**Kick-off: club racing quadcopter**

The national model-flying federation runs a racing league for its clubs. It wants one standard craft, so that pilots compete on skill and spares fit every machine. It will buy by open tender, about 500 a year. We will offer a small first-person-view racing quadcopter with 2.5-inch propellers.

Clubs already own these, and the craft must work with them:
- Battery packs: three cells, 11.1 V, 450 mAh, 45 g, about 60 x 17 x 22 mm, with XT30 plugs (30 A peak). Packs vary a little, so the craft must be easy to balance.
- Control radios on 868/915 MHz and goggles for 5.8 GHz analogue video.

Targets:
- Under 250 g ready to fly, which keeps it in the lightest regulatory class.
- With pack, propellers and antennas, it fits a case compartment of 200 x 170 x 70 mm.
- Installed motor power 355 W, used in bursts of seconds. Standing thrust 1.6 N at each propeller, and in all at least 3.5 times the flying weight.
- A race heat of 2.5 minutes on one pack.
- Control and video hold over a 200 m course.
- The pilot's forward view can be set by hand from level to at least 35 degrees up.
- It survives a hard landing that loads the pack at 100 g, and a 50 N vertical knock at any motor, without lasting bend.
- Crash damage to the structure at one rotor is repaired beside the course in under 20 minutes, with hand tools and no soldering.
- Dry-weather use, from short grass and sports-hall floors.

The tender scores purchase price and repair together. This is a mid-priced product: it need not be the cheapest, but clubs must be able to afford spares. Processes and suppliers are open.

**Design reasoning**

Positions are from the point midway between the motors, with the nose toward -y. Heights are from the ground.

**1. Crashes size the frame, flight doesn't**

At 100 g the 45 g pack pushes with 0.045 x 981 = 44 N. A rotor lifts only 1.6 N, against the 50 N knock. So plates and arms are sized for crashes.

My mass budget is 90 g without the pack. The metal frame chosen below may bring that to about 103 g, to be weighed. I use the heavier figure: 148 g flying, or 1.45 N.

**2. Rotors set wide, so the air misses the body**

The motors stand at (±56.3, -37) and (±51.5, 37), 131 mm across the diagonal. A square layout with that diagonal has 92.5 mm sides. Its 64 mm discs would come within 14.3 mm of the centreline, only 2 mm outside the tail of the upper deck. Here the rear discs stay 19.6 mm out and the front ones 24.4 mm, further from the camera. Front and rear discs pass 10 mm apart.

**3. Separate arms between two plates**

A frame cut in one piece has fewer parts and joints, but one bent arm scraps the plate that carries all the electronics. I clamp four loose arms between a main plate and a belly plate, with two M2 screws each. The nuts are pressed into the main plate, so an arm comes off with one key from below.

Two 2 mm dowels locate each arm and take shear. A 50 N sideways knock acts about 47 mm from the front dowels, which are 12 mm apart: 50 x 47 / 12 + 25 = 220 N on a dowel, or 70 MPa in shear.

**4. Aluminium 7075-T6 rather than carbon laminate**

Carbon would save roughly 13 g. The 250 g limit doesn't need that saving. In metal, pressed nuts and reamed dowel holes hold without crushing plies, and a pocket can be milled part way through. All three plates are 1.5 mm thick.

The arms are 2.5 mm thick. The front arm is 8 mm wide, with a 3.2 mm lightening slot under the wires. At the slot's inner end a 50 N knock gives 50 x 26.4 / (4.8 x 2.5² / 6) = 264 MPa. The rear arm, 6.5 mm wide with a 2.4 mm slot, sees 232 MPa. Yield is about 500 MPa. A 2 mm front arm would reach 412 MPa before any stress concentration.

The belly plate is a cross of 3 mm struts, which stiffens the frame against twist for little mass.

**5. The pack rides on an upper deck**

Slung underneath, the pack would take every landing on its cells. On top, it lies on two rubber pads under a 12 mm strap. The strap slides in 39 mm slots, so the pack can be moved until the craft balances.

The pack balances with its middle near y 3, so the front pad takes 31 N of the 44 N. With the deck simply supported at its posts, that gives about 770 N mm at the front pad, or about 195 MPa at the pocketed section.

The posts are 25 mm long. The stack screws end 20.5 mm above the main plate, and the camera needs the rest of the height to tilt.

**6. A camera held by friction**

A 14 mm camera pivots between two TPU cheeks that grip the front posts. A screw each side squeezes the cheek, and that friction (about 10 mN m, estimated) holds the angle. A servo would add mass for a setting made once a race. A standoff behind the case stops it at level; the lens meets the top plate at 40 degrees.

**7. Direct drive, held to what the plug can carry**

With 0.5 A left for the electronics, the plug's 30 A gives each motor (30 - 0.5) / 4 = 7.4 A. I buy 1105 outrunners of 5000 KV. Their torque constant is 60 / (2π x 5000) = 1.91 mN m/A, so 7.4 A less 0.5 A idle current gives 13 mN m. That turns the propeller at 33,000 rpm for 1.6 N. The speed takes 33,000 / 5000 = 6.6 V of the pack's 11.1 V, and the rest covers sag and losses.

A 5500 KV winding would make only 12 mN m on that current, or about 1.5 N. Mine has a 9% lower no-load speed, which may cost top speed.

Hover needs 0.36 N a rotor, so about 3 mN m, against 7 mN m lasting. The clip under the lower bearing holds the bell down against the thrust. One motor alone can take its full 8 A and make 14.3 mN m, so two M2 screws 5 mm apart drive the propeller with 14.3 / 5 = 2.9 N each.

Four motors at 8 A take 32 A, and the XT30 carries 30 A in bursts. The speed controller measures the current, and the flight controller holds the throttle back.

**8. Two boards in one stack**

One combined board would be lower, but one burnt channel would scrap everything. The speed controller sits lowest, over a 14.6 mm wide window that lets air at it. The flight controller and the bought video transmitter stand above, on the same four M2 screws 20 mm apart. Silicone grommets carry the two controllers.

**9. Antennas and wiring**

The control dipole crosses the nose 7.2 mm above the ground, more than 10 mm under the blades. The video antenna leans back behind the tail.

- Three wires run along each arm under tape.
- Two 16 AWG leads rise through a window in the top plate to the XT30.
- A seven-wire harness with a 25 mm loop joins the boards.
- Camera, transmitter and receiver plugs have three, four and five ways, so the receiver's can't enter the 11.1 V socket.
- The dipole's coax runs under the main plate, in the 8 mm gap between the arm roots.

**Making, at 500 a year**

- Plates and arms: milled from 7075 sheet and anodised black. No inner corner is tighter than 0.9 mm radius. The top plate is cut upside down, for its pockets.
- Posts: turned from 4 mm 6061 bar, knurled, and tapped at both ends.
- Camera mounts, dipole holders and tail mount: TPU, injection moulded. Together they are 2,500 pieces a year, enough for three small moulds, and solid walls have no layers to split. Bores are 0.2 mm under what they grip.
- Pads: laser-cut from adhesive-backed rubber sheet.
- Boards: six-layer FR4, placed and reflowed.
- Bought: motors, propellers, camera, radio modules, antennas, strap, plugs, grommets and hardware.

**Assembly**

1. Press twelve nuts into the main plate and bond eight dowels. Fit the stack screws and posts.
2. Stick down the receiver. Slide the dipole in its holders down the front posts and plug it in.
3. Put the arms on their dowels, add the belly plate and its eight screws, then the motors.
4. Fit the speed controller and solder its wires. Add the flight controller, transmitter and lock nuts.
5. Slide on the camera group, then the tail mount with its antenna. Tape and tie the wires.
6. Bring the plug up through the top plate and screw the plate down. Add pads, strap and propellers.

To change an arm, unwind its tape and take out the eight belly screws and four motor screws. One 1.3 mm key does it. The motor stays on its wires and the arm drops off its dowels.

**Check against the brief**

- Under 250 g: met, about 148 g.
- Case 200 x 170 x 70 mm: met, at 176 x 149 x about 60 mm with the pack 22 mm high.
- Installed power 355 W: met, 4 x 8 A x 11.1 V. All four together are held to 29.5 A, or 327 W.
- 1.6 N a propeller: not shown. It needs an estimated 7.4 A a motor, which is all that the plug leaves, so there is no margin. To be tested on a thrust stand; if it falls short, the motor needs a winding of lower KV.
- Thrust 3.5 times weight: met on paper, 6.4 / 1.45 = 4.4. Thrust to be tested.
- Heat of 2.5 minutes: to be tested. 80% of 5.0 Wh at an estimated 75 W mean gives 3.2 minutes.
- 200 m course: to be tested. A pack standing 22 mm high reaches as high as the video antenna and shadows it forward. If the picture fades, the tail mount must hold the antenna higher.
- View to 35 degrees: met, level to 40.
- Landing at 100 g: to be tested. On paper the top plate has a margin of about 2.5.
- 50 N knock: to be tested. The slot ends may raise the arm's stress to about 320 MPa.
- Repair in 20 minutes without soldering: to be timed.
- Dry weather and grass: to be tested. The boards are open and the motors unsealed, so grit in the bearings is the risk.
- Club packs, radios and goggles: met for plug and bands, by the XT30 plug, the 868/915 MHz receiver and the 5.8 GHz transmitter. The federation must still name its radios' protocol, which the receiver has to share. Balance is to be tested: from y 3 the pack can move back only about 8 mm before it meets the battery leads.
- Price and spares: not costed. Both need quotes before we tender.

Weak spots:
- One arm change loosens all four arms.
- The speed controller loses an estimated 3.7 W at full throttle and rises about 32 °C a watt in still air. Left there it would rise 3.7 x 32 = 118 °C, so this stays open. The burst it bears and the cooling in the propellers' wash must be measured, then full throttle limited in time or a heat sink added.
- The frame's first twist is estimated near 145 Hz, which the rotors pass through at 8,700 rpm. This needs a vibration test, and finer-balanced propellers if the frame shakes. Wider belly struts would only raise the twist toward the hover speed, about 15,700 rpm.

design.py (build123d, millimetres) builds the pieces and their assembly, and ends with product, the parts list, where each made piece names the folder of its shop programs. Its other words: bodies: what moves as one, the first standing still; joins: how the copies of a body hold; joints: a tree, each at 0 in the pose drawn; holds_by: the pair that keeps a setting, or hand, or load; flexible: thin and springy; stops: copies that meet at the end of a range; cables: drawn only; order: each copy with the way it comes from, and how far; show: about six seconds of the product at work; along: threaded on before the wire is fixed; in_place: wound, tied or threaded where it sits; carries: the load of its use; yearly: how many are made in a year; spec: the ratings, loads, sizes and flows of such a product; drives: what moves each axis; tools: tool points with their payload; balances: it walks, flies, swims or balances. Part 1 of 2:

FILE: design.py
"""A sub-250 g racing quadcopter with 2.5-inch propellers, without its battery pack. The nose points to -y."""
import math

from build123d import *


# ---- M2 hardware
M2, M2_PITCH, M2_CLEAR = 2, 0.4, 2.2
HEAD_D, HEAD_H, KEY_AF = 3.5, 1.1, 1.3  # button head
NUT_AF, NUT_H, LOCK_NUT_H = 4, 1.6, 2.2  # ISO 10511
PRESS_NUT_D, PRESS_NUT_H, PRESS_SHANK_D, PRESS_SHANK_H, PRESS_HOLE = 4.2, 1, 3.1, 1.3, 3  # the shank is knurled
SCREW_LENGTHS = (4, 5, 6, 7, 22)
DOWEL_D, DOWEL_L, DOWEL_LEAD_IN = 2, 5, 0.2  # ISO 2338
DOWEL_FIT, DOWEL_CLEAR = 2.03, 2.1  # reamed in the main plate and the arms, drilled in the belly plate

# ---- frame: the craft stands on the heads of its eight arm screws
PLATE_T, ARM_T = 1.5, 2.5
POST_D, POST_L, POST_CHAMFER = 4, 25, 0.2
POST_DRILL, POST_THREAD_L, POST_HOLE_L = 1.6, 5.5, 7
BELLY_Z = HEAD_H
ARM_Z = BELLY_Z + PLATE_T
MAIN_Z = ARM_Z + ARM_T
DECK_Z = MAIN_Z + PLATE_T
TOP_Z = DECK_Z + POST_L
SEAT_Z = TOP_Z + PLATE_T
FRONT_POST, REAR_POST = (12.25, -37.3), (9.75, 56.5)
WAIST, EAR = 12.25, 15  # half widths
NOSE_Y, NOTCH_Y, TAIL_Y = -40, -35.8, 59.3
FRONT_ARM_SCREWS = [(19.6, -20.7), (8, -23.5)]
REAR_ARM_SCREWS = [(19, 26.8), (9, 24.5)]
DOWELS_FRONT, DOWELS_REAR = [(17, -25.6), (6.4, -19.8)], [(15, 28.2), (6.3, 21.8)]  # two locate each arm, and take the shear of a knock
NOSE = [(5, NOTCH_Y, 1.5), (10, NOSE_Y, 1.5), (EAR, NOSE_Y, 1.5), (EAR, -33.7, 1.5), (WAIST, -31.5, 1.3)]  # outlines are x, y, corner radius
TOP_OUTLINE = [*NOSE, (WAIST, -13.5, 1.5), (EAR, -11.5, 1.5), (EAR, 31.5, 1.5), (WAIST, 33.5, 1.5), (WAIST, TAIL_Y, 1.5), (7.8, TAIL_Y, 1.5), (4.5, 53, 1.5)]
MAIN_OUTLINE = [*NOSE[:3], (EAR, -31, 2), (23.6, -23, 2), (23.6, -17.8, 2), (17.5, -16.6, 3), (13, -13, 3), (13, 19.5, 3), (22.5, 23.8, 2), (22.5, 30, 2), (16, 30.8, 3),
                (WAIST, 33.5, 3), (WAIST, TAIL_Y, 1.5), (7.3, TAIL_Y, 1.5), (4.5, 55, 1.5)]
NOSE_SLOT_Y = -28.4
DECK_WINDOW = [(3.5, -22, 2), (3.5, -17.4, 1.5), (7.3, -14.5, 3), (7.3, 17.5, 3), (3.5, 19.5, 1.5), (3.5, 23.5, 2)]  # lets air at the speed controller
TIE_WINDOW_Y, TIE_WINDOW = 37, (4.4, 12, 1.5)  # beside the capacitor, for its cable tie and the dipole's plug
TAIL_WINDOW = (16, 5, 2)  # under the receiver
BELLY_OUTLINE = [(6, -26, 4), (17, -28.5, 3), (23.4, -23.5, 2), (23.4, -18, 2), (9.5, -17.6, 3), (1.6, 1, 4), (9.5, 19.8, 3), (23.6, 24, 2), (23, 30, 2), (14, 30.6, 3), (6.5, 27, 4)]
BELLY_WINDOWS = [[(0, -3, 1), (5.7, -16.4, 1), (3.5, -18.5, 1), (3.5, -22, 1.5)], [(0, 5, 1), (5.7, 18.4, 1), (3.5, 20.5, 1), (3.5, 23.5, 1.5)]]  # they leave a cross brace, which stiffens the frame against twist

# ---- top plate
SLOT_W = 2
VENT_FROM, VENT_L, VENT_ANGLE, VENT_PITCH, VENTS = (3.7, -31.2), 7.6, 43, 5.2, 3
BAY_Y = 10  # middle of the battery seat
STRAP_SLOT_X, STRAP_SLOT = 12.2, (39, 2.4)
PAD_OFFSET, PAD_L, PAD_W, PAD_CORNER, PAD_T = 16.6, 19, 10.4, 3.2, 1
PAD_GROOVE_W, PAD_GROOVE_H, PAD_GROOVE_PITCH, PAD_GROOVES = 0.4, 0.3, 1.5, 11
TIE_SLOT_L, TIE_SLOT_OFFSET = 10.5, 6.8  # one before and one behind each pad
LEAD_WINDOW_Y, LEAD_WINDOW = 43.5, (16, 13, 3)  # passes the XT30 plug
POCKET_W, POCKET_R, POCKET_DEPTH, POCKET_RIB = 17, 2, 0.8, 1  # underneath, between the tie slots

# ---- arms: each has its motor at the origin, and x points outward
FRONT_MOTOR, FRONT_SWEEP, FRONT_ARM_W = (56.3, -37), -20, 8
REAR_MOTOR, REAR_SWEEP, REAR_ARM_W = (51.5, 37), 17.5, 6.5
ROOT_X = 4  # the roots stop short of the middle; the receiver's coax runs between the front ones
FRONT_ROOT = [(18, -17.4, 4), (ROOT_X, -17.4, 1), (ROOT_X, -28.5, 1), (19, -29.3, 20)]
REAR_ROOT = [(ROOT_X, 29, 1), (ROOT_X, 19.5, 1), (13, 19.8, 6)]
FRONT_TIP = [(-32, -FRONT_ARM_W / 2, 8), (-12, -FRONT_ARM_W / 2, 15), (0.7, -7.3, 4), (11.8, -2.8, 5), (15.4, 3, 2.5), (5.4, 7.8, 6), (-1, 7.3, 8), (-12, FRONT_ARM_W / 2, 15), (-33, FRONT_ARM_W / 2, 8)]
REAR_TIP = [(-28, -REAR_ARM_W / 2, 10), (-12, -REAR_ARM_W / 2, 10), (-4.5, -5.4, 5), (5.4, -5.4, 2.3), (5.4, 5.4, 2.3), (-4.5, 5.4, 5), (-12, REAR_ARM_W / 2, 10), (-28, REAR_ARM_W / 2, 10), (-36, 5, 10)]
BUMPER_WINDOW = [(7.3, -2.3, 0.9), (13.4, 2.2, 0.9), (6.2, 5.6, 0.9)]
CLIP_RELIEF_D = 4.5
FRONT_ARM_SLOT, REAR_ARM_SLOT, ARM_SLOT_X = (21, 3.2), (14, 2.4), -7  # length, width and outer end; they lighten the arms under the wires
FRONT_ROOT_WINDOW, REAR_ROOT_WINDOW = (13, -22.6, 4.5), (13.6, 24.2, 3)  # x, y and diameter, between the screws
TAPE_W, TAPE_T, FRONT_TAPE_X, REAR_TAPE_X = 10, 0.25, -31, -25.5

# ---- 1105 outrunner, from its mounting face
MOTOR_D, MOTOR_PCD, MOTOR_SEAT_Z = 14, 9, 13.8  # four M2 on a 9 mm circle
FOOT_D, FOOT_H, FLANGE_D, FLANGE_Z, TUBE_D, TUBE_Z = 3.6, 2, 13, 3, 5.2, 10.6
BEARING_BORE, BEARING_D, BEARING_W, BEARING_RACE_D = 1.5, 4, 2, 2.5
BEARING_ZS = (0.6, TUBE_Z - BEARING_W)
STATOR_D, STATOR_H, STATOR_Z, STATOR_YOKE_D, TEETH, TOOTH_W, SHOE_T, END_TURN = 11, 5, 4.9, 6.2, 9, 1.1, 0.5, 0.8
POLES, AIR_GAP, MAGNET_H, MAGNET_ARC = 12, 0.15, 5.6, 24
CAN_Z, CAN_TOP_Z, CAN_BORE, BELL_RIM_Z, BELL_SEAT_D, SPOKES = 3.5, 11.3, 13.1, 12.5, 7.6, 6
SHAFT_D, SHAFT_ENDS, GROOVE_D, CLIP_D, CLIP_T = 1.5, (-0.6, 18.2), 1.1, 2.8, 0.3
SLEEVE_L, SLEEVE_T = 11, 0.3
MOTOR_WIRE_D, MOTOR_WIRE_PITCH = 1.3, 1.4

# ---- propeller: 1.5 mm bore between two M2 at 5 mm (T-mount)
HUB_D, HUB_H, HUB_DRAFT, PROP_SCREW_PITCH, BLADES, CAMBER = 9.4, 5, 1, 5, 3, 0.04
BLADE = [  # radius, y of the leading and the trailing edge, z midway between them, blade angle, thickness along z
    (2.6, 2.2, -2.6, 2.9, 28, 2.2), (4.5, 3.1, -3.5, 3.05, 28, 2), (6.5, 4.1, -4.4, 3.3, 30, 1.45), (9.5, 5, -4.7, 3.6, 28.5, 1), (13, 5, -5, 3.7, 26, 0.85),
    (16.5, 4.8, -4.8, 3.8, 24, 0.75), (20, 4.5, -4.5, 3.8, 22.5, 0.7), (23.5, 4, -4.2, 3.7, 21, 0.6), (26.5, 3.4, -3.8, 3.6, 20, 0.55), (28.7, 2.9, -3.6, 3.3, 19.5, 0.5),
    (30.2, 2.3, -3.4, 2.9, 19.5, 0.5), (31.2, 1.5, -3.2, 2.25, 20, 0.5), (31.8, 0.2, -2.8, 1.55, 22, 0.5)]
AEROFOIL = {0: 0.2, 0.15: 0.45, 0.4: 0.82, 0.68: 1, 0.87: 0.87, 0.96: 0.56}  # share of the chord from the trailing edge: share of the thickness

# ---- camera (nano size, 14 mm between the cheeks) and the TPU mounts
CAMERA_W, CAMERA_BACK, CAMERA_FRONT, LENS_D, LENS_FRONT, GLASS_D = 14, 6, 2.5, 9.4, 10, 3.4
PIVOT_Y, PIVOT_Z, CAMERA_TILT, CAMERA_TILT_MAX = -30.2, 21.6, 30, 40
CAMERA_PLUG_X, LENS_THREAD, LENS_PITCH, LENS_BACK = 4, 8, 0.5, -1  # M8 x 0.5 lens mount
GRIP = 0.2  # TPU bores are this much under what they hold
MOUNT_H, MOUNT_HALF, CHEEK_T, CHEEK_H, CHEEK_FLARE = 6.4, 3.2, 2, 14, 30
STOP_D, STOP_DROP, STOP_RIM = 3.5, 4.6, 2.4  # a standoff bridges the cheeks behind the camera, this far below the pivot
HOLDER_W, HOLDER_H, HOLDER_R, HOLDER_CHAMFER = 6, 4.6, 4, 1.5
TAIL_MOUNT_Z, TAIL_MOUNT_H, TAIL_WALL, TAIL_WEB = 20.5, 6, 1.4, 2.4

# ---- antennas
DIPOLE_Y, DIPOLE_Z, DIPOLE_SPAN, DIPOLE_SWEEP, DIPOLE_DROOP = -45.5, 7.2, 151, 3.5, 17
ROD_D, TIP_D, TIP_L, TEE_D, TEE_W, TEE_BLEND, TEE_NECK_D, TEE_ARM_D, TEE_HALF = 1.8, 3.3, 13.5, 7, 6.4, 1.8, 5.6, 4, 19.5
TEE_STEM_L, TEE_STEM_FOOT, TEE_STEM_D = 8.3, (9.4, 5.4), 3.4
ANTENNA_Y, ANTENNA_Z, ANTENNA_LEAN = 64.3, 29.3, 20  # the foot of its neck
CAP_D, CAP_H, NECK_D, NECK_H, STEM_D, STEM_L = 15.2, 13.5, 11, 11.5, 4, 12
COAX_D = 1.13
UFL_D, UFL_H, UFL_BASE, UFL_CUP_D, UFL_CUP_H, UFL_TAIL, UFL_GRIP = 2, 1.25, (2.6, 2.6, 0.35), 2.8, 2, 4, 0.02  # U.FL coaxial socket and plug

# ---- 20 x 20 mm stack
STACK_Y, STACK_PITCH, BOARD_T, BOARD_HOLE = 3, 20, 1.2, 3
FC_W, FC_R = 27, 3
ESC_W, ESC_L, ESC_R, TONGUE_W, TONGUE_Y = 30, 39.6, 1.5, 11.4, 24.2  # the battery leads go to a tongue at the rear
GROMMET_D, GROMMET_SHORT, GROMMET_LONG = 4.5, 2, 3.4
GROMMET_Z = DECK_Z + PRESS_NUT_H
ESC_Z = GROMMET_Z + GROMMET_SHORT
TALL_GROMMET_Z = ESC_Z + BOARD_T + GROMMET_LONG
FC_Z = TALL_GROMMET_Z + GROMMET_LONG
VTX_Z = FC_Z + BOARD_T + GROMMET_LONG
VTX_W, VTX_T, VTX_CAN, VTX_SOCKET = 20, 1, (11, 11, 2), (3.5, 8)
PHASE_XS, PHASE_Y, PHASE_HOLE = (7.6, 10.4, 13.2), 18, 1.1
BATTERY_PAD, BATTERY_HOLE = (3.1, 19.8), 2.2
CAPACITOR_D, CAPACITOR_L, CAPACITOR_PITCH, CAPACITOR_LEAD_D, CAPACITOR_HOLE, CAPACITOR_PAD_Y, CAPACITOR_STANDOFF = 8, 11.5, 3.5, 0.6, 0.8, 22.9, 2.5
SH_PITCH, SH_H, SH_DEPTH, SH_WALL, SH_PLUG_OUT, SH_GRIP = 1, 2.9, 4.25, 0.5, 1.6, 0.02  # JST SH side-entry connectors
HARNESS_WAYS, CAMERA_WAYS, VTX_WAYS, RECEIVER_WAYS = 7, 3, 4, 5  # no two leads have the same plug, and the receiver's can't enter the transmitter's 11.1 V socket
HARNESS_Y, SOCKET_Y, VTX_PLUG_X, RECEIVER_PLUG_X = 6.5, 12.9, 4.5, -4  # the mouths on the speed controller and on the flight controller, from the middle of the stack
SIGNAL_WIRE_D, HARNESS_L, CAMERA_LOOP_Y, CAMERA_LOOP = 0.6, 25, -16, (-5, 21.8, 2.5)  # the loop's x, z and radius

# ---- rear deck
RECEIVER_Y, RECEIVER, RECEIVER_FOAM, RECEIVER_SOCKET_X, RECEIVER_BARE = 49, (17, 11, 3.2), (14, 9, 1), 5.9, (5, 1.8)  # its heat-shrink leaves the end with the socket bare
CAPACITOR_FOAM_Y, CAPACITOR_FOAM = 35, (4.5, 8, 2)

# ---- strap and battery plug
STRAP_Y, STRAP_W, STRAP_T = -2, 12, 2
BUCKLE_AT, BUCKLE_H, BUCKLE_WIRE, BUCKLE_LEAN = (12, 42), 11, 1.6, 8  # x and z of its lower bar
STRAP_PATH = [(*BUCKLE_AT, 0), (STRAP_SLOT_X, 37, 10), (STRAP_SLOT_X, TOP_Z - 1.5, 1.3), (-STRAP_SLOT_X, TOP_Z - 1.5, 1.3), (-STRAP_SLOT_X, 35.5, 6), (-6.3, 42.4, 14), (3, 46.6, 14),
              (18, 47.2, 4.2), (18, 55.9, 4.2), (5.5, 55.2, 14), (-7.5, 45.2, 30), (-17.3, 34, 0)]
XT30_W, XT30_H, XT30_L, XT30_WALL, XT30_DEPTH, XT30_PITCH, XT30_PIN_D, XT30_CUP_L = 10.2, 5.2, 11, 0.7, 6, 5, 2, 3
PLUG_AT, PLUG_YAW = (0.6, 4.7), -12
LEAD_D, CUP_D, SHRINK_L, SHRINK_GRIP = 2.6, 3, 4.5, 0.02  # 16 AWG silicone, in solder cups under heat-shrink
LEAD_X, LEAD_Z, TIE_Y, TIE_W, TIE_T, TIE_HEAD = 1.5, 18, 33.5, 2.5, 0.8, (3, 3.6, 3)  # a cable tie binds both leads and the capacitor to the main plate

ON_FLOOR = (Align.CENTER, Align.CENTER, Align.MIN)
SIDES = (1, -1)


def both_sides(points):
    return [(side * x, y) for x, y in points for side in SIDES]


def square(pitch, y=0):
    return both_sides([(pitch / 2, y - pitch / 2), (pitch / 2, y + pitch / 2)])


def outline(corners):
    """A face through corners (x, y, radius)."""
    with BuildSketch() as face:
        Polygon(*[corner[:2] for corner in corners], align=None)
        for x, y, radius in corners:
            if radius:
                fillet(face.vertices().sort_by_distance((x, y))[0], radius)
    return face.sketch


def symmetric(half):
    return outline([*half, *[(-x, y, radius) for x, y, radius in reversed(half) if x]])


def on_arm(points, motor, sweep):
    """Points of the frame, in the coordinates of the arm that carries this motor."""
    turned = [Vector(x - motor[0], y - motor[1]).rotate(Axis.Z, -sweep) for x, y, *_ in points]
    return [(spot.X, spot.Y, *point[2:]) for spot, point in zip(turned, points)]


def turned(profile):
    """A solid of revolution about z through corners (r, z, radius)."""
    with BuildPart() as part:
        with BuildSketch(Plane.XZ):
            add(outline(profile))
        revolve(axis=Axis.Z)
    return part.part


def ring(outside, bore, height):
    with BuildPart() as part:
        with BuildSketch():
            Circle(outside / 2)
            Circle(bore / 2, mode=Mode.SUBTRACT)
        extrude(amount=height)
    return part.part


POSTS = both_sides([FRONT_POST, REAR_POST])
ARM_SCREWS = both_sides(FRONT_ARM_SCREWS + REAR_ARM_SCREWS)
STACK_SCREWS = square(STACK_PITCH, STACK_Y)
DOWELS = both_sides(DOWELS_FRONT + DOWELS_REAR)
PAD_YS = (BAY_Y - PAD_OFFSET, BAY_Y + PAD_OFFSET)
TIE_SLOT_YS = [y + end * TIE_SLOT_OFFSET for y in PAD_YS for end in (-1, 1)]
TIE_WINDOW_X = (CAPACITOR_D + TIE_WINDOW[0]) / 2
MOTOR_HOLES = square(MOTOR_PCD / math.sqrt(2))
PROP_HOLES = both_sides([(PROP_SCREW_PITCH / 2, 0)])
PHASE_PADS = both_sides([(x, end * PHASE_Y) for end in SIDES for x in PHASE_XS])



def make_main_plate():
    with BuildPart() as plate:
        with BuildSketch():
            add(symmetric(MAIN_OUTLINE))
            add(symmetric(DECK_WINDOW), mode=Mode.SUBTRACT)
            with Locations((0, NOSE_SLOT_Y)):
                SlotOverall(TIE_SLOT_L, SLOT_W, mode=Mode.SUBTRACT)
            with Locations(*both_sides([(TIE_WINDOW_X, TIE_WINDOW_Y)])):
                RectangleRounded(*TIE_WINDOW, mode=Mode.SUBTRACT)
            with Locations((0, RECEIVER_Y)):
                RectangleRounded(*TAIL_WINDOW, mode=Mode.SUBTRACT)
        extrude(amount=PLATE_T)
        for spots, d in ((POSTS, M2_CLEAR), (ARM_SCREWS + STACK_SCREWS, PRESS_HOLE), (DOWELS, DOWEL_FIT)):
            with Locations(*spots):
                Hole(d / 2)
    return plate.part


def make_belly_plate():
    with BuildPart() as plate:
        with BuildSketch():
            add(symmetric(BELLY_OUTLINE))
            for window in BELLY_WINDOWS:
                add(symmetric(window), mode=Mode.SUBTRACT)
            with Locations(*both_sides([FRONT_ROOT_WINDOW[:2]])):
                Circle(FRONT_ROOT_WINDOW[2] / 2, mode=Mode.SUBTRACT)
        extrude(amount=PLATE_T)
        for spots, d in ((ARM_SCREWS, M2_CLEAR), (DOWELS, DOWEL_CLEAR)):
            with Locations(*spots):
                Hole(d / 2)
    return plate.part


def make_top_plate():
    vent = Vector(VENT_FROM) + Vector(VENT_L / 2, 0).rotate(Axis.Z, VENT_ANGLE)
    with BuildPart() as plate:
        with BuildSketch():
            add(symmetric(TOP_OUTLINE))
            for side in SIDES:
                with Locations(*[(side * vent.X, vent.Y + k * VENT_PITCH) for k in range(VENTS)]):
                    SlotCenterToCenter(VENT_L, SLOT_W, rotation=side * VENT_ANGLE, mode=Mode.SUBTRACT)
            with Locations(*both_sides([(STRAP_SLOT_X, BAY_Y)])):
                SlotOverall(*STRAP_SLOT, rotation=90, mode=Mode.SUBTRACT)
            with Locations(*[(0, y) for y in TIE_SLOT_YS]):
                SlotOverall(TIE_SLOT_L, SLOT_W, mode=Mode.SUBTRACT)
            with Locations((0, LEAD_WINDOW_Y)):
                RectangleRounded(*LEAD_WINDOW, mode=Mode.SUBTRACT)
        extrude(amount=PLATE_T)
        with BuildSketch():
            for front, rear in zip(TIE_SLOT_YS, TIE_SLOT_YS[1:]):
                with Locations((0, (front + rear) / 2)):
                    RectangleRounded(POCKET_W, rear - front - SLOT_W - 2 * POCKET_RIB, POCKET_R)
        extrude(amount=POCKET_DEPTH, mode=Mode.SUBTRACT)
        with Locations(*POSTS):
            Hole(M2_CLEAR / 2)
    return plate.part


def arm(motor, sweep, tip, root, screws, dowels, slot, root_window, bumper_window=None):
    (*window_at, window_d), = on_arm([root_window], motor, sweep)
    with BuildPart() as part:
        with BuildSketch():
            add(outline(tip + on_arm(root, motor, sweep)))
            with Locations((ARM_SLOT_X - slot[0] / 2, 0)):
                SlotOverall(*slot, mode=Mode.SUBTRACT)
            if bumper_window:
                add(outline(bumper_window), mode=Mode.SUBTRACT)
        extrude(amount=ARM_T)
        for spots, d in ((MOTOR_HOLES + on_arm(screws, motor, sweep), M2_CLEAR), (on_arm(dowels, motor, sweep), DOWEL_FIT), ([tuple(window_at)], window_d), ([(0, 0)], CLIP_RELIEF_D)):
            with Locations(*spots):
                Hole(d / 2)
    return part.part


def make_front_arm():
    return arm(FRONT_MOTOR, FRONT_SWEEP, FRONT_TIP, FRONT_ROOT, FRONT_ARM_SCREWS, DOWELS_FRONT, FRONT_ARM_SLOT, FRONT_ROOT_WINDOW, BUMPER_WINDOW)


def make_rear_arm():
    return arm(REAR_MOTOR, REAR_SWEEP, REAR_TIP, REAR_ROOT, REAR_ARM_SCREWS, DOWELS_REAR, REAR_ARM_SLOT, REAR_ROOT_WINDOW)


def make_post():
    """Diamond-knurled over its length, so that the TPU sleeves grip; tapped M2 at both ends."""
    with BuildPart() as post:
        Cylinder(POST_D / 2, POST_L, align=ON_FLOOR)
        chamfer(post.edges().filter_by(GeomType.CIRCLE), POST_CHAMFER)
        with Locations(Pos(Z=POST_L), Rot(X=180)):
            Hole(M2 / 2, POST_THREAD_L)
            Hole(POST_DRILL / 2, POST_HOLE_L)
    return post.part


def make_battery_pad():
    with BuildPart() as pad:
        with BuildSketch() as blank:
            Rectangle(PAD_L, PAD_W)
            chamfer(blank.vertices(), PAD_CORNER)
            fillet(blank.vertices(), 1)
        extrude(amount=PAD_T)
        with BuildSketch(Plane.XY.offset(PAD_T)):
            for side in SIDES:
                with Locations(Rot(Z=45 * side)), GridLocations(PAD_GROOVE_PITCH, 0, PAD_GROOVES, 1):
                    Rectangle(PAD_GROOVE_W, 2 * PAD_L)
        extrude(amount=-PAD_GROOVE_H, mode=Mode.SUBTRACT)
    return pad.part



STOP_Y = CAMERA_BACK + STOP_D / 2  # behind the pivot: the camera's back meets the standoff when it looks level
CHEEK_HOLES = [(PIVOT_Y - FRONT_POST[1] + y, z) for y, z in ((0, 0), (STOP_Y, -STOP_DROP), (STOP_Y, STOP_DROP))]


def make_camera_mount():
    """About the left post's axis, at the height of the pivot; turned over, it is the right one."""
    cheek, pivot = CAMERA_W / 2 - FRONT_POST[0], PIVOT_Y - FRONT_POST[1]
    end, flared = pivot + STOP_Y + STOP_RIM, MOUNT_HALF + (CHEEK_H - MOUNT_H) / 2 / math.tan(math.radians(CHEEK_FLARE))
    plan = [(0.8 - MOUNT_HALF, -MOUNT_HALF, 1.5), (MOUNT_HALF, -MOUNT_HALF, 1.8), (MOUNT_HALF, MOUNT_HALF, 2.2), (cheek + CHEEK_T, MOUNT_HALF + 0.8, 0.8),
            (cheek + CHEEK_T, end, 0), (cheek, end, 0), (cheek, MOUNT_HALF, 2)]
    flank = [(-MOUNT_HALF, MOUNT_H / 2, 0), (MOUNT_HALF, MOUNT_H / 2, 0), (flared, CHEEK_H / 2, 2), (end, CHEEK_H / 2, STOP_RIM)]
    with BuildPart() as mount:
        extrude(outline(plan), amount=CHEEK_H / 2, both=True)
        with BuildSketch(Plane.YZ):
            add(outline([*[(y, -z, radius) for y, z, radius in flank], *reversed(flank)]))
        extrude(amount=CAMERA_W, both=True, mode=Mode.INTERSECT)
        Hole((POST_D - GRIP) / 2)
        chamfer(mount.edges().filter_by(GeomType.CIRCLE).filter_by(lambda edge: edge.is_closed), 0.3)
        with Locations(*[Plane.YZ * Pos(*at) for at in CHEEK_HOLES]):
            Hole(M2_CLEAR / 2)
    return mount.part


def make_dipole_holder():
    """About the post's axis, standing on the main plate."""
    eye = (DIPOLE_Y - FRONT_POST[1], DIPOLE_Z - DECK_Z)
    with BuildPart() as holder:
        with BuildSketch(Plane.YZ):
            Polygon((eye[0], 0), (HOLDER_W / 2, 0), (HOLDER_W / 2, HOLDER_H), (eye[0], HOLDER_H), align=None)
            with Locations(eye):
                Circle(HOLDER_R)
                Circle((TEE_ARM_D - GRIP) / 2, mode=Mode.SUBTRACT)
        extrude(amount=HOLDER_W / 2, both=True)
        chamfer(holder.edges().filter_by(Axis.Z).group_by(Axis.Y)[-1], HOLDER_CHAMFER)
        Hole((POST_D - GRIP) / 2)
    return holder.part


ANTENNA = Pos(0, ANTENNA_Y, ANTENNA_Z) * Rot(X=-ANTENNA_LEAN)
TAIL_MOUNT = Pos(0, REAR_POST[1], TAIL_MOUNT_Z)


def make_tail_mount():
    """Bridges the rear posts and holds the video antenna's stem"""
    stem = TAIL_MOUNT.inverse() * ANTENNA
    socket_y = stem.position.Y - (stem.position.Z - TAIL_MOUNT_H / 2) * math.tan(math.radians(ANTENNA_LEAN))
    sleeves = both_sides([(REAR_POST[0], 0)])
    with BuildPart() as mount:
        with BuildSketch() as plan:
            Rectangle(2 * REAR_POST[0], TAIL_WEB)
            with Locations(*sleeves):
                Circle(POST_D / 2 + TAIL_WALL)
            with Locations((0, socket_y - 1)):
                SlotCenterToCenter(5, STEM_D + 2 * TAIL_WALL, rotation=90)
        extrude(amount=TAIL_MOUNT_H)
        with Locations(*sleeves):
            Hole((POST_D - GRIP) / 2)
        with Locations(stem):
            Cylinder((STEM_D - GRIP) / 2, 3 * STEM_L, mode=Mode.SUBTRACT)
    return mount.part


# ======== circuit boards, bare

def make_speed_controller():
    with BuildPart() as board:
        with BuildSketch():
            add(symmetric([(ESC_W / 2, -ESC_L / 2, ESC_R), (ESC_W / 2, ESC_L / 2, ESC_R), (TONGUE_W / 2, ESC_L / 2, 1), (TONGUE_W / 2, TONGUE_Y, ESC_R)]))
        extrude(amount=BOARD_T)
        for spots, d in ((square(STACK_PITCH), BOARD_HOLE), (PHASE_PADS, PHASE_HOLE), (both_sides([BATTERY_PAD]), BATTERY_HOLE),
                         (both_sides([(CAPACITOR_PITCH / 2, CAPACITOR_PAD_Y)]), CAPACITOR_HOLE)):
            with Locations(*spots):
                Hole(d / 2)
    return board.part


def make_flight_controller():
    with BuildPart() as board:
        with BuildSketch():
            RectangleRounded(FC_W, FC_W, FC_R)
        extrude(amount=BOARD_T)
        with Locations(*square(STACK_PITCH)):
            Hole(BOARD_HOLE / 2)
    return board.part


# ======== bought: the motor, with its leads toward -x

def make_motor_base():
    with BuildPart() as base:
        with BuildSketch():
            for side in SIDES:
                SlotCenterToCenter(MOTOR_PCD, FOOT_D, rotation=45 * side)
            Circle(TUBE_D / 2 + 0.8)
        extrude(amount=FOOT_H)
        with BuildSketch(Plane.XY.offset(FOOT_H)):
            Circle(FLANGE_D / 2)
            with PolarLocations(MOTOR_PCD / 2, 4):
                SlotOverall(3.4, 1.8, rotation=90, mode=Mode.SUBTRACT)  # cooling air, and the leads
        extrude(amount=FLANGE_Z - FOOT_H)
        Cylinder(TUBE_D / 2, TUBE_Z, align=ON_FLOOR)
        with Locations(*MOTOR_HOLES):
            Hole(M2 / 2)
        Hole(BEARING_D / 2 - 0.4)
        Cylinder(BEARING_D / 2, BEARING_ZS[0] + BEARING_W, align=ON_FLOOR, mode=Mode.SUBTRACT)
        with Locations((0, 0, BEARING_ZS[1])):
            Cylinder(BEARING_D / 2, BEARING_W, align=ON_FLOOR, mode=Mode.SUBTRACT)
    return base.part


def make_stator_core():
    with BuildPart() as core:
        with BuildSketch():
            Circle(STATOR_D / 2)
            Circle(STATOR_D / 2 - SHOE_T, mode=Mode.SUBTRACT)
            with PolarLocations(STATOR_D / 2, TEETH, 180 / TEETH):
                Rectangle(3 * SHOE_T, 0.9, mode=Mode.SUBTRACT)
            with PolarLocations((STATOR_D + TUBE_D) / 4, TEETH):
                Rectangle((STATOR_D - TUBE_D) / 2 - SHOE_T, TOOTH_W)
            Circle(STATOR_YOKE_D / 2)
            Circle(TUBE_D / 2, mode=Mode.SUBTRACT)
        extrude(amount=STATOR_H)
    return core.part


def make_winding():
    """Nine coils, joined under the core in three phases."""
    inner, outer = STATOR_YOKE_D / 2, STATOR_D / 2 - SHOE_T
    with BuildPart() as winding:
        add(turned([(inner, -END_TURN, 0.5), (outer, -END_TURN, 0.5), (outer, STATOR_H + END_TURN, 0.5), (inner, STATOR_H + END_TURN, 0.5)]))
        with PolarLocations((inner + outer) / 2, TEETH):
            Box(outer, TOOTH_W, STATOR_H, align=ON_FLOOR, mode=Mode.SUBTRACT)
        with PolarLocations((inner + outer) / 2, TEETH, 180 / TEETH):
            Box(outer, 0.25, 2 * STATOR_H, align=ON_FLOOR, mode=Mode.SUBTRACT)
    return winding.part


def make_bell():
    rim, seat, under = MOTOR_D / 2, BELL_SEAT_D / 2, CAN_TOP_Z
    with BuildPart() as bell:
        add(turned([(SHAFT_D / 2, TUBE_Z, 0), (BEARING_RACE_D / 2, TUBE_Z, 0), (BEARING_RACE_D / 2, under, 0), (seat, under, 0), (CAN_BORE / 2 - 0.5, under + 0.3, 0),
                    (CAN_BORE / 2 - 0.5, under - 0.7, 0), (CAN_BORE / 2, under - 0.7, 0), (CAN_BORE / 2, under, 0), (rim, under, 0), (rim, BELL_RIM_Z, 0.4),
                    (seat, MOTOR_SEAT_Z - 0.6, 0), (seat, MOTOR_SEAT_Z, 0), (SHAFT_D / 2, MOTOR_SEAT_Z, 0)]))
        with BuildSketch(Plane.XY.offset(under)) as windows:
            Circle(rim - 1.1)
            Circle(seat + 0.2, mode=Mode.SUBTRACT)
            with PolarLocations(seat + 1, SPOKES):
                Rectangle(rim, 1.1, mode=Mode.SUBTRACT)
            fillet(windows.vertices(), 0.5)
        extrude(amount=MOTOR_SEAT_Z - under, mode=Mode.SUBTRACT)
        with Locations(*PROP_HOLES):
            Hole(M2 / 2)
    return bell.part


def make_magnet():
    inner = STATOR_D / 2 + AIR_GAP
    with BuildPart() as magnet:
        with BuildSketch(Plane.XZ), Locations((inner, STATOR_Z + STATOR_H / 2)):
            Rectangle(CAN_BORE / 2 - inner, MAGNET_H, align=(Align.MIN, Align.CENTER))
        revolve(axis=Axis.Z, revolution_arc=MAGNET_ARC)
    return magnet.part


def make_motor_shaft():
    r, (low, high) = SHAFT_D / 2, SHAFT_ENDS
    return turned([(0, low, 0), (r, low, 0.15), (r, 0, 0), (GROOVE_D / 2, 0, 0), (GROOVE_D / 2, CLIP_T, 0), (r, CLIP_T, 0), (r, high, 0.3), (0, high, 0)])


def make_shaft_clip():
    with BuildPart() as clip:
        add(ring(CLIP_D, GROOVE_D, CLIP_T))
        Box(CLIP_D, GROOVE_D - 0.2, CLIP_T, align=(Align.MIN, Align.CENTER, Align.MIN), mode=Mode.SUBTRACT)
    return clip.part


WIRES_W = 2 * MOTOR_WIRE_PITCH + MOTOR_WIRE_D + 0.2
WIRES_H = MOTOR_WIRE_D + 0.2


def make_lead_sleeve():
    with BuildPart() as sleeve:
        with BuildSketch(Plane.YZ.offset(-FLANGE_D / 2)), Locations((0, WIRES_H / 2 + SLEEVE_T)):
            SlotOverall(WIRES_W + 2 * SLEEVE_T, WIRES_H + 2 * SLEEVE_T)
            SlotOverall(WIRES_W, WIRES_H, mode=Mode.SUBTRACT)
        extrude(amount=-SLEEVE_L)
    return sleeve.part


# ======== bought: the propellers

def blade_section(x, lead_y, trail_y, mid_z, angle, thickness):
    """A cambered aerofoil with a round nose and a thin trailing edge."""
    chord, slope = lead_y - trail_y, math.tan(math.radians(angle))

    def point(f, lift):
        return Vector(x, trail_y + f * chord, mid_z + ((f - 0.5) * slope + 4 * f * (1 - f) * CAMBER) * chord + lift)

    upper, lower = [[point(f, side * share * thickness / 2) for f, share in AEROFOIL.items()] for side in SIDES]
    with BuildLine() as section:
        add(Edge.make_spline([*upper, point(1, 0), *reversed(lower)], parameters=list(range(2 * len(AEROFOIL) + 1))))
        Line(lower[0], upper[0])
    return Face(section.wire())


def make_propeller_ccw():
    """Turns anticlockwise, seen from above; the blades thicken into the hub on their mass line, and their tips droop as winglets."""
    with BuildPart() as blade:
        loft([blade_section(*row) for row in BLADE])
    with BuildPart() as propeller:
        with BuildSketch():
            Circle(HUB_D / 2)
        extrude(amount=HUB_H, taper=HUB_DRAFT)
        fillet(propeller.edges().sort_by(Axis.Z)[-1], 0.3)
        with PolarLocations(0, BLADES):
            add(blade.part)
        with Locations(*PROP_HOLES):
            Hole(M2_CLEAR / 2)
        Hole(SHAFT_D / 2)
    return propeller.part


def make_propeller_cw():
    return mirror(make_propeller_ccw(), Plane.XZ)


# ======== bought: everything else

def make_screw(length):
    with BuildPart() as screw:
        with BuildSketch(Plane.XZ):
            with BuildLine():
                Polyline((0.9, HEAD_H), (0, HEAD_H), (0, -length), (M2 / 2 - 0.2, -length), (M2 / 2, 0.2 - length), (M2 / 2, 0), (HEAD_D / 2, 0), (HEAD_D / 2, 0.2))
                RadiusArc((HEAD_D / 2, 0.2), (0.9, HEAD_H), -1.4)
            make_face()
        revolve(axis=Axis.Z)
        with BuildSketch(Plane.XY.offset(HEAD_H)):
            RegularPolygon(KEY_AF / 2, 6, major_radius=False)
        extrude(amount=-0.8, mode=Mode.SUBTRACT)
    return screw.part


def make_lock_nut():
    with BuildPart() as nut:
        Cylinder(0.59 * NUT_AF, NUT_H, align=ON_FLOOR)
        chamfer(nut.edges().filter_by(GeomType.CIRCLE), 0.3)
        with BuildSketch():
            RegularPolygon(NUT_AF / 2, 6, major_radius=False, rotation=30)
        extrude(amount=NUT_H, mode=Mode.INTERSECT)
        with Locations((0, 0, NUT_H)):
            Cone(NUT_AF / 2 - 0.1, NUT_AF / 2 - 0.4, LOCK_NUT_H - NUT_H, align=ON_FLOOR)
        Hole(M2 / 2)
    return nut.part


def make_dowel():
    with BuildPart() as dowel:
        Cylinder(DOWEL_D / 2, DOWEL_L, align=ON_FLOOR)
        chamfer(dowel.edges().filter_by(GeomType.CIRCLE), DOWEL_LEAD_IN)
    return dowel.part


def make_press_nut():
    return turned([(M2 / 2, -PRESS_SHANK_H, 0), (PRESS_SHANK_D / 2, -PRESS_SHANK_H, 0.2), (PRESS_SHANK_D / 2, 0, 0), (PRESS_NUT_D / 2, 0, 0), (PRESS_NUT_D / 2, PRESS_NUT_H, 0.3), (M2 / 2, PRESS_NUT_H, 0)])


def make_grommet(foot):
    rim, neck, groove, top = GROMMET_D / 2, BOARD_HOLE / 2, foot + BOARD_T, foot + BOARD_T + GROMMET_LONG
    return turned([(M2 / 2, 0, 0), (rim, 0, 0.5), (rim, foot, 0), (neck, foot, 0), (neck, groove, 0), (rim, groove, 0), (rim, top, 0.5), (M2 / 2, top, 0)])


def make_camera_case():
    """About the pivot; it looks along z."""
    with BuildPart() as case:
        with BuildSketch(Plane.XY.offset(-CAMERA_BACK)):
            RectangleRounded(CAMERA_W, CAMERA_W, 1)
        extrude(amount=CAMERA_BACK + CAMERA_FRONT)
        chamfer(case.edges().group_by(Axis.Z)[-1], 0.5)
        with Locations((0, 0, CAMERA_FRONT)):
            Cylinder(LENS_D / 2, 1.5, align=ON_FLOOR)
        with Locations((0, 0, -3)):
            Cylinder(LENS_THREAD / 2, CAMERA_W, align=ON_FLOOR, mode=Mode.SUBTRACT)
        with Locations(*[Rot(Y=90 * side) * Pos(Z=CAMERA_W / 2) for side in SIDES]):
            Hole(M2 / 2, 2.5)
    return case.part


def make_camera_lens():
    r = LENS_D / 2
    return turned([(0, LENS_BACK, 0), (LENS_THREAD / 2, LENS_BACK, 0), (LENS_THREAD / 2, 6.5, 0), (r, 6.5, 0), (r, LENS_FRONT, 0.3), (r - 0.6, LENS_FRONT, 0), (r - 0.7, LENS_FRONT - 0.4, 0),
                   (GLASS_D / 2 + 0.5, LENS_FRONT - 0.4, 0), (GLASS_D / 2 + 0.3, LENS_FRONT - 0.1, 0), (GLASS_D / 2, LENS_FRONT - 0.1, 0), (GLASS_D / 2, LENS_FRONT - 1.2, 0), (0, LENS_FRONT - 1.2, 0)])


def make_lens_glass():
    with BuildPart() as glass:
        with Locations((0, 0, LENS_FRONT - 1.2)):
            Cylinder(GLASS_D / 2, 1.2, align=ON_FLOOR)
        with Locations((0, 0, LENS_FRONT - 3)):
            Sphere(3, mode=Mode.INTERSECT)
    return glass.part


DIPOLE_STEM = Rot(X=-90 - DIPOLE_DROOP)
DIPOLE_RODS = [Rot(Z=90 - side * 90) * Pos(TEE_HALF - 1) * Rot(Z=-side * DIPOLE_SWEEP) * Rot(Y=90) for side in SIDES]
ROD_L = DIPOLE_SPAN / 2 - TEE_HALF + 1


def make_dipole():
    """The moulded tee with its two rods and their end caps."""
    neck = FRONT_POST[0] - HOLDER_W / 2
    half = turned([(0, 0, 0), (TEE_D / 2, 0, 0), (TEE_D / 2, TEE_W / 2, 1), (TEE_NECK_D / 2, TEE_W / 2 + TEE_BLEND, 1), (TEE_NECK_D / 2 - 0.2, neck, 0.5), (TEE_ARM_D / 2, neck, 0),
                   (TEE_ARM_D / 2, neck + HOLDER_W, 0), (TEE_ARM_D / 2 - 0.3, TEE_HALF, 0.6), (0, TEE_HALF, 0)])
    rod = turned([(0, 0, 0), (ROD_D / 2, 0, 0), (ROD_D / 2, ROD_L - TIP_L, 0), (TIP_D / 2, ROD_L - TIP_L, 0.3), (TIP_D / 2, ROD_L, 1.5), (0, ROD_L, 0)])
    with BuildPart() as dipole:
        with Locations(Rot(Y=90), Rot(Y=-90)):
            add(half)
        with Locations(*DIPOLE_RODS):
            add(rod)
        with BuildSketch(Plane(DIPOLE_STEM)):
            Ellipse(TEE_STEM_FOOT[0] / 2, TEE_STEM_FOOT[1] / 2)
        with BuildSketch(Plane(DIPOLE_STEM).offset(TEE_STEM_L)):
            Circle(TEE_STEM_D / 2)
        loft()
    return dipole.part


def make_video_antenna():
    return turned([(0, -STEM_L, 0), (STEM_D / 2, -STEM_L, 0.5), (STEM_D / 2, 0, 0), (NECK_D / 2 - 0.4, 0.6, 3), (NECK_D / 2, NECK_H - 1, 0.8), (CAP_D / 2 - 0.3, NECK_H + 0.8, 1.5),
                   (CAP_D / 2, NECK_H + CAP_H, 1.3), (0, NECK_H + CAP_H, 0)])


def coax_socket():
    """U.FL, standing on z = 0."""
    with BuildPart() as socket:
        Box(*UFL_BASE, align=ON_FLOOR)
        Cylinder(UFL_D / 2, UFL_H, align=ON_FLOOR)
    return socket.part


def make_coax_plug():
    """U.FL, as it sits on its socket; the coax leaves along y."""
    with BuildPart() as plug:
        with Locations((0, 0, UFL_BASE[2])):
            Cylinder(UFL_CUP_D / 2, UFL_CUP_H, align=ON_FLOOR)
        with Locations((0, 0, UFL_BASE[2] + UFL_CUP_H)):
            Box(COAX_D + 0.4, UFL_TAIL, COAX_D + 0.2, align=(Align.CENTER, Align.MIN, Align.MAX))  # crimp
        Cylinder((UFL_D - UFL_GRIP) / 2, UFL_H, align=ON_FLOOR, mode=Mode.SUBTRACT)
    return plug.part


def make_transmitter():
    socket = coax_socket()
    with BuildPart() as module:
        with BuildSketch():
            Rectangle(VTX_W, VTX_W)
            for side in SIDES:
                SlotCenterToCenter(STACK_PITCH * math.sqrt(2), GROMMET_D, rotation=45 * side)  # ears
        extrude(amount=VTX_T)
        with Locations(*square(STACK_PITCH)):
            Hole(M2_CLEAR / 2)
        with Locations((0, 0, VTX_T)):
            Box(*VTX_CAN, align=ON_FLOOR)  # shield can
        with Locations((*VTX_SOCKET, VTX_T)):
            add(socket)
    return module.part


def make_receiver():
    socket, (length, width, height), (bare_l, bare_z) = coax_socket(), RECEIVER, RECEIVER_BARE
    with BuildPart() as module:
        Box(*RECEIVER, align=ON_FLOOR)
        fillet(module.edges().filter_by(Axis.X), 0.8)  # heat-shrink
        with Locations((length / 2, 0, bare_z)):
            Box(bare_l, width, height, align=(Align.MAX, Align.CENTER, Align.MIN), mode=Mode.SUBTRACT)
        with Locations((RECEIVER_SOCKET_X, 0, bare_z)):
            add(socket)
    return module.part


def make_foam_tape(size):
    with BuildPart() as foam:
        Box(*size, align=ON_FLOOR)
    return foam.part


CAPACITOR_AXIS_Z = DECK_Z + CAPACITOR_FOAM[2] + CAPACITOR_D / 2 - ESC_Z


def make_capacitor():
    """From the underside of the board, between its holes: it lies along y, on bent leads."""
    with BuildPart() as capacitor:
        with Locations(Pos(0, CAPACITOR_STANDOFF, CAPACITOR_AXIS_Z) * Rot(X=-90)):
            Cylinder(CAPACITOR_D / 2, CAPACITOR_L, align=ON_FLOOR)
        fillet(capacitor.edges().filter_by(GeomType.CIRCLE), 0.5)
        for x, _ in both_sides([(CAPACITOR_PITCH / 2, 0)]):
            with BuildLine() as lead:
                FilletPolyline((x, 0, -0.3), (x, 0, CAPACITOR_AXIS_Z), (x, CAPACITOR_STANDOFF + 1, CAPACITOR_AXIS_Z), radius=0.7)
            with BuildSketch(Plane.XY.offset(-0.3)), Locations((x, 0)):
                Circle(CAPACITOR_LEAD_D / 2)
            sweep(path=lead.line)
    return capacitor.part


def make_socket(ways):
    """JST SH: it stands on z = 0, and its mouth at y = 0 opens to -y."""
    width = (ways + 2) * SH_PITCH
    with BuildPart() as socket:
        Box(width, SH_DEPTH, SH_H, align=(Align.CENTER, Align.MIN, Align.MIN))
        with Locations((0, 0, SH_H / 2)):
            Box(width - 2 * SH_WALL, 2 * (SH_DEPTH - 1), SH_H - 2 * SH_WALL, mode=Mode.SUBTRACT)
        with Locations((width / 2 - SH_WALL, 0, SH_WALL)):
            Box(0.4, SH_DEPTH, 0.5, align=(Align.MAX, Align.MIN, Align.MIN))  # key
    return socket.part


def make_plug(ways):
    width = (ways + 2) * SH_PITCH
    with BuildPart() as plug:
        with Locations((0, 0, SH_H / 2)):
            Box(width - 2 * SH_WALL + SH_GRIP, SH_DEPTH - 1, SH_H - 2 * SH_WALL + SH_GRIP, align=(Align.CENTER, Align.MIN, Align.CENTER))
            Box(width, SH_PLUG_OUT, SH_H - 0.4, align=(Align.CENTER, Align.MAX, Align.CENTER))
        with Locations((width / 2 - SH_WALL, 0, SH_WALL)):
            Box(0.4, SH_DEPTH, 0.5, align=(Align.MAX, Align.MIN, Align.MIN), mode=Mode.SUBTRACT)  # keyway
    return plug.part


def xt30_section(inset):
    w, h = XT30_W / 2 - inset, XT30_H / 2 - inset
    return outline([(-w, -h, h - 0.2), (w, -h, 0.3), (w, h, 0.3), (-w, h, h - 0.2)])


XT30_PINS = both_sides([(XT30_PITCH / 2, 0)])


def make_battery_plug():
    """XT30 male: the mouth lies on z = 0 and opens to -z; plus is on the square side."""
    with BuildPart() as shell:
        extrude(xt30_section(0), amount=XT30_L)
        extrude(xt30_section(XT30_WALL), amount=XT30_DEPTH, mode=Mode.SUBTRACT)
        with Locations(*XT30_PINS):
            Hole(XT30_PIN_D / 2)
    return shell.part


def make_plug_pin():
    r, end = XT30_PIN_D / 2, XT30_L + XT30_CUP_L
    return turned([(0, 2.5, 0), (r - 0.4, 2.5, 0), (r - 0.4, 0.8, 0), (r, 0.8, 0.3), (r, XT30_L, 0), (CUP_D / 2, XT30_L, 0), (CUP_D / 2, end, 0), (0, end, 0)])


def make_cable_tie():
    """About the capacitor's axis: over both leads, down through the two windows and under the main plate."""
    lead_z, under = LEAD_Z - ESC_Z - CAPACITOR_AXIS_Z, MAIN_Z - ESC_Z - CAPACITOR_AXIS_Z
    with BuildSketch() as bundle:
        Circle(CAPACITOR_D / 2)
        with Locations(*both_sides([(LEAD_X, lead_z)])):
            Circle(LEAD_D / 2)
    rises = math.asin((CAPACITOR_D - LEAD_D) / 2 / math.hypot(LEAD_X, lead_z)) - math.atan2(LEAD_X, lead_z)
    flank = [Vector(centre) + Vector(math.cos(rises), math.sin(rises)) * d / 2 for centre, d in (((0, 0), CAPACITOR_D), ((LEAD_X, lead_z), LEAD_D))]
    half = [(CAPACITOR_D / 2, under, 0), (CAPACITOR_D / 2, 0, 0), *[(spot.X, spot.Y, 0) for spot in flank], (LEAD_X, lead_z + LEAD_D / 2, 0)]
    inside = bundle.sketch + symmetric(half)
    with BuildPart() as tie:
        with BuildSketch(Plane.XZ):
            add(inside)
            offset(amount=TIE_T)
            add(inside, mode=Mode.SUBTRACT)
        extrude(amount=TIE_W / 2, both=True)
        with Locations((0, 0, lead_z + LEAD_D / 2)):
            Box(*TIE_HEAD, align=ON_FLOOR)
    return tie.part


def make_arm_tape(width):
    """Wound round an arm and its three wires; z = 0 is the arm's upper face."""
    w, roof, top = width / 2, WIRES_W / 2 + 0.1, WIRES_H + 2 * SLEEVE_T
    corners = [(-w, -ARM_T), (w, -ARM_T), (w, 0), (roof, top), (-roof, top), (-w, 0)]
    with BuildPart() as tape:
        with BuildSketch(Plane.YZ):
            Polygon(*corners, align=None)
            offset(amount=TAPE_T)
            Polygon(*corners, align=None, mode=Mode.SUBTRACT)
        extrude(amount=TAPE_W)
    return tape.part


def make_strap():
    """Sewn round the buckle's lower bar; it passes under the top plate, through the buckle and back over itself."""
    with BuildLine() as path:
        FilletPolyline(*[corner[:2] for corner in STRAP_PATH], radius=[corner[2] for corner in STRAP_PATH[1:-1]])
    with BuildPart() as strap:
        with BuildSketch(Plane.XZ):
            make_face(path.wire().offset_2d(STRAP_T / 2).edges())
            with Locations((BUCKLE_AT[0] + 0.6, BUCKLE_AT[1] - 4)):
                SlotOverall(7, 2 * STRAP_T, rotation=95)  # the sewn lap
            with Locations(BUCKLE_AT):
                Circle(BUCKLE_WIRE / 2 + 1.1)
                Circle(BUCKLE_WIRE / 2, mode=Mode.SUBTRACT)
        extrude(amount=-STRAP_W)
    return strap.part


def make_buckle():
    """Its lower bar lies along y."""
    with BuildPart() as buckle:
        with BuildSketch(Plane.YZ, mode=Mode.PRIVATE) as loop, Locations((0, BUCKLE_H / 2)):
            RectangleRounded(STRAP_W + 2 * BUCKLE_WIRE + 0.4, BUCKLE_H, BUCKLE_WIRE + 0.2)
        with BuildSketch(Plane.XZ):
            Circle(BUCKLE_WIRE / 2)
        sweep(path=loop.sketch.wire())
    return buckle.part


# ======== places
FLIP = Rot(Y=180)
ROTORS = {  # motor, the way its arm points, the propeller's hand and where a blade stands
    "front left rotor": (FRONT_MOTOR, FRONT_SWEEP, "CW", 58),
    "front right rotor": ((-FRONT_MOTOR[0], FRONT_MOTOR[1]), 180 - FRONT_SWEEP, "CCW", -144),
    "rear right rotor": ((-REAR_MOTOR[0], REAR_MOTOR[1]), 180 - REAR_SWEEP, "CW", -6),
    "rear left rotor": (REAR_MOTOR, REAR_SWEEP, "CCW", -51)}

MOTORS = [Pos(*at, MAIN_Z) * Rot(Z=way) for at, way, _, _ in ROTORS.values()]
BELLS = [Pos(*at, MAIN_Z) * Rot(Z=blade) for at, _, _, blade in ROTORS.values()]
CAMERA = Pos(0, PIVOT_Y, PIVOT_Z) * Rot(X=90 - CAMERA_TILT)
DIPOLE = Pos(0, DIPOLE_Y, DIPOLE_Z)
BATTERY_PLUG = Pos(*PLUG_AT, SEAT_Z + XT30_H / 2) * Rot(Z=PLUG_YAW) * Rot(X=-90)
ESC_TOP, FC_TOP, VTX_TOP, RECEIVER_FOOT = ESC_Z + BOARD_T, FC_Z + BOARD_T, VTX_Z + VTX_T, DECK_Z + RECEIVER_FOAM[2]
HARNESS_SOCKETS = [Pos(0, STACK_Y - HARNESS_Y, ESC_TOP), Pos(0, STACK_Y - SOCKET_Y, FC_Z) * FLIP]
CAMERA_SOCKET = Pos(CAMERA_PLUG_X, STACK_Y - SOCKET_Y, FC_TOP)
RADIO_SOCKET, RECEIVER_SOCKET = [Pos(x, STACK_Y + SOCKET_Y, FC_TOP) * Rot(Z=180) for x in (VTX_PLUG_X, RECEIVER_PLUG_X)]
COAX_PLUGS = [Pos(0, STACK_Y, VTX_TOP) * Pos(*VTX_SOCKET), Pos(RECEIVER_SOCKET_X, RECEIVER_Y, RECEIVER_FOOT + RECEIVER_BARE[1]) * Rot(Z=180)]  # video antenna, dipole
CAMERA_STOP = Pos(0, PIVOT_Y + STOP_Y, PIVOT_Z - STOP_DROP)


# ======== wiring
def spot(place, at, way, body="frame"):
    """A point of a cable and its heading there, given in a piece's own coordinates."""
    start = (place * Pos(*at)).position
    return [body, list(start), list(((place * Pos(Vector(at) + Vector(way))).position - start).normalized())]


def via(at, way):
    return spot(Pos(), at, way)


def cable(d, finish, *through):
    return {"d": d, "finish": finish, "through": list(through)}


def contacts(ways):
    return [(k - (ways - 1) / 2) * SH_PITCH for k in range(ways)]


def from_plug(place, x):
    return spot(place, (x, -SH_PLUG_OUT, SH_H / 2), (0, -1, 0))


def into_plug(place, x):
    return spot(place, (x, -SH_PLUG_OUT, SH_H / 2), (0, 1, 0))


def from_coax_plug(place):
    return spot(place, (0, UFL_TAIL, UFL_BASE[2] + UFL_CUP_H - COAX_D / 2), (0, 1, 0))


def motor_wire(motor, phase):
    """Phase 0 lies nearest the nose or the tail, and goes to the innermost pad."""
    place = MOTORS[motor]
    side, end = math.copysign(1, place.position.X), math.copysign(1, place.position.Y)
    across, height = side * end * (1 - phase) * MOTOR_WIRE_PITCH, SLEEVE_T + WIRES_H / 2
    tape, pad_z = FRONT_TAPE_X if end < 0 else REAR_TAPE_X, ESC_TOP + MOTOR_WIRE_D / 2
    if end < 0:
        bow = [via((side * (18.5 + 0.7 * phase), -29.3 + 2 * phase, 8 + 0.5 * phase), (-side, 0.25 * phase, 0.3))]
    else:
        bow = [via((side * (16.5 + 1.2 * phase), 29.5 - 1.5 * phase, 12), (-side, -0.3, 0.3))]
    return cable(MOTOR_WIRE_D, "#c87a50 plastic", spot(place, (-FLANGE_D / 2 + 1, across, height), (-1, 0, 0)), spot(place, (tape + TAPE_W, across, height), (-1, 0, 0)),
                 spot(place, (tape, across, height), (-1, 0, 0)), *bow, via((side * PHASE_XS[phase], STACK_Y + end * PHASE_Y, pad_z), (0, -end, 0)))


def battery_lead(pole, finish, rise, top, fall):
    """From the plug over an arch, down through the top plate, and forward over the capacitor."""
    x = -pole * LEAD_X
    return cable(LEAD_D, finish, spot(BATTERY_PLUG, (pole * XT30_PITCH / 2, 0, XT30_L + XT30_CUP_L), (0, 0, 1)), via(rise, (0, 0.1, 1)), via(top, (-0.5, 1, 0)), via(fall, (-0.1, 0, -1)),
                 via((x, LEAD_WINDOW_Y - pole, TOP_Z - 4), (0, 0, -1)), via((x, TIE_Y + TIE_W, LEAD_Z), (0, -1, 0)), via((x, TIE_Y - 2 * TIE_W, LEAD_Z), (0, -1, 0)),
                 via((-pole * BATTERY_PAD[0], STACK_Y + BATTERY_PAD[1], ESC_TOP), (0, 0, -1)))


def harness_wire(x, finish):
    """Forward from the speed controller, round a half circle and back to the flight controller."""
    low, high = from_plug(HARNESS_SOCKETS[0], x), into_plug(HARNESS_SOCKETS[1], -x)
    (_, low_y, low_z), (_, high_y, high_z) = low[1], high[1]
    radius = (high_z - low_z) / 2
    turn_y = (low_y + high_y + math.pi * radius - HARNESS_L) / 2
    return cable(SIGNAL_WIRE_D, finish, low, via((x, turn_y, low_z), (0, -1, 0)), via((x, turn_y - radius, low_z + radius), (0, 0, 1)), via((x, turn_y, high_z), (0, 1, 0)), high)


def camera_wire(x, finish):
    """With a loop to the side: slack for the whole tilt, and for lifting the camera off its posts."""
    y, (turn_x, turn_z, radius) = CAMERA_LOOP_Y - x, CAMERA_LOOP
    return cable(SIGNAL_WIRE_D, finish, from_plug(CAMERA_SOCKET, x), via((0, y, turn_z - radius), (-1, 0, -0.2)), via((turn_x, y, turn_z - radius), (-1, 0, 0)), via((turn_x - radius, y, turn_z), (0, 0, 1)),
                 via((turn_x, y, turn_z + radius), (1, 0, 0)), via((0, y, turn_z + radius - 0.5), (1, 0, -0.3)), spot(CAMERA, (CAMERA_PLUG_X - x, 5, -CAMERA_BACK), (0, 0, 1), "camera"))


RED, BLACK, YELLOW, WHITE, BLUE = "#d8232a plastic", "black rubber", "yellow plastic", "white plastic", "blue plastic"
COAX_Z = ARM_Z + COAX_D / 2  # on the belly plate, between the arms' roots
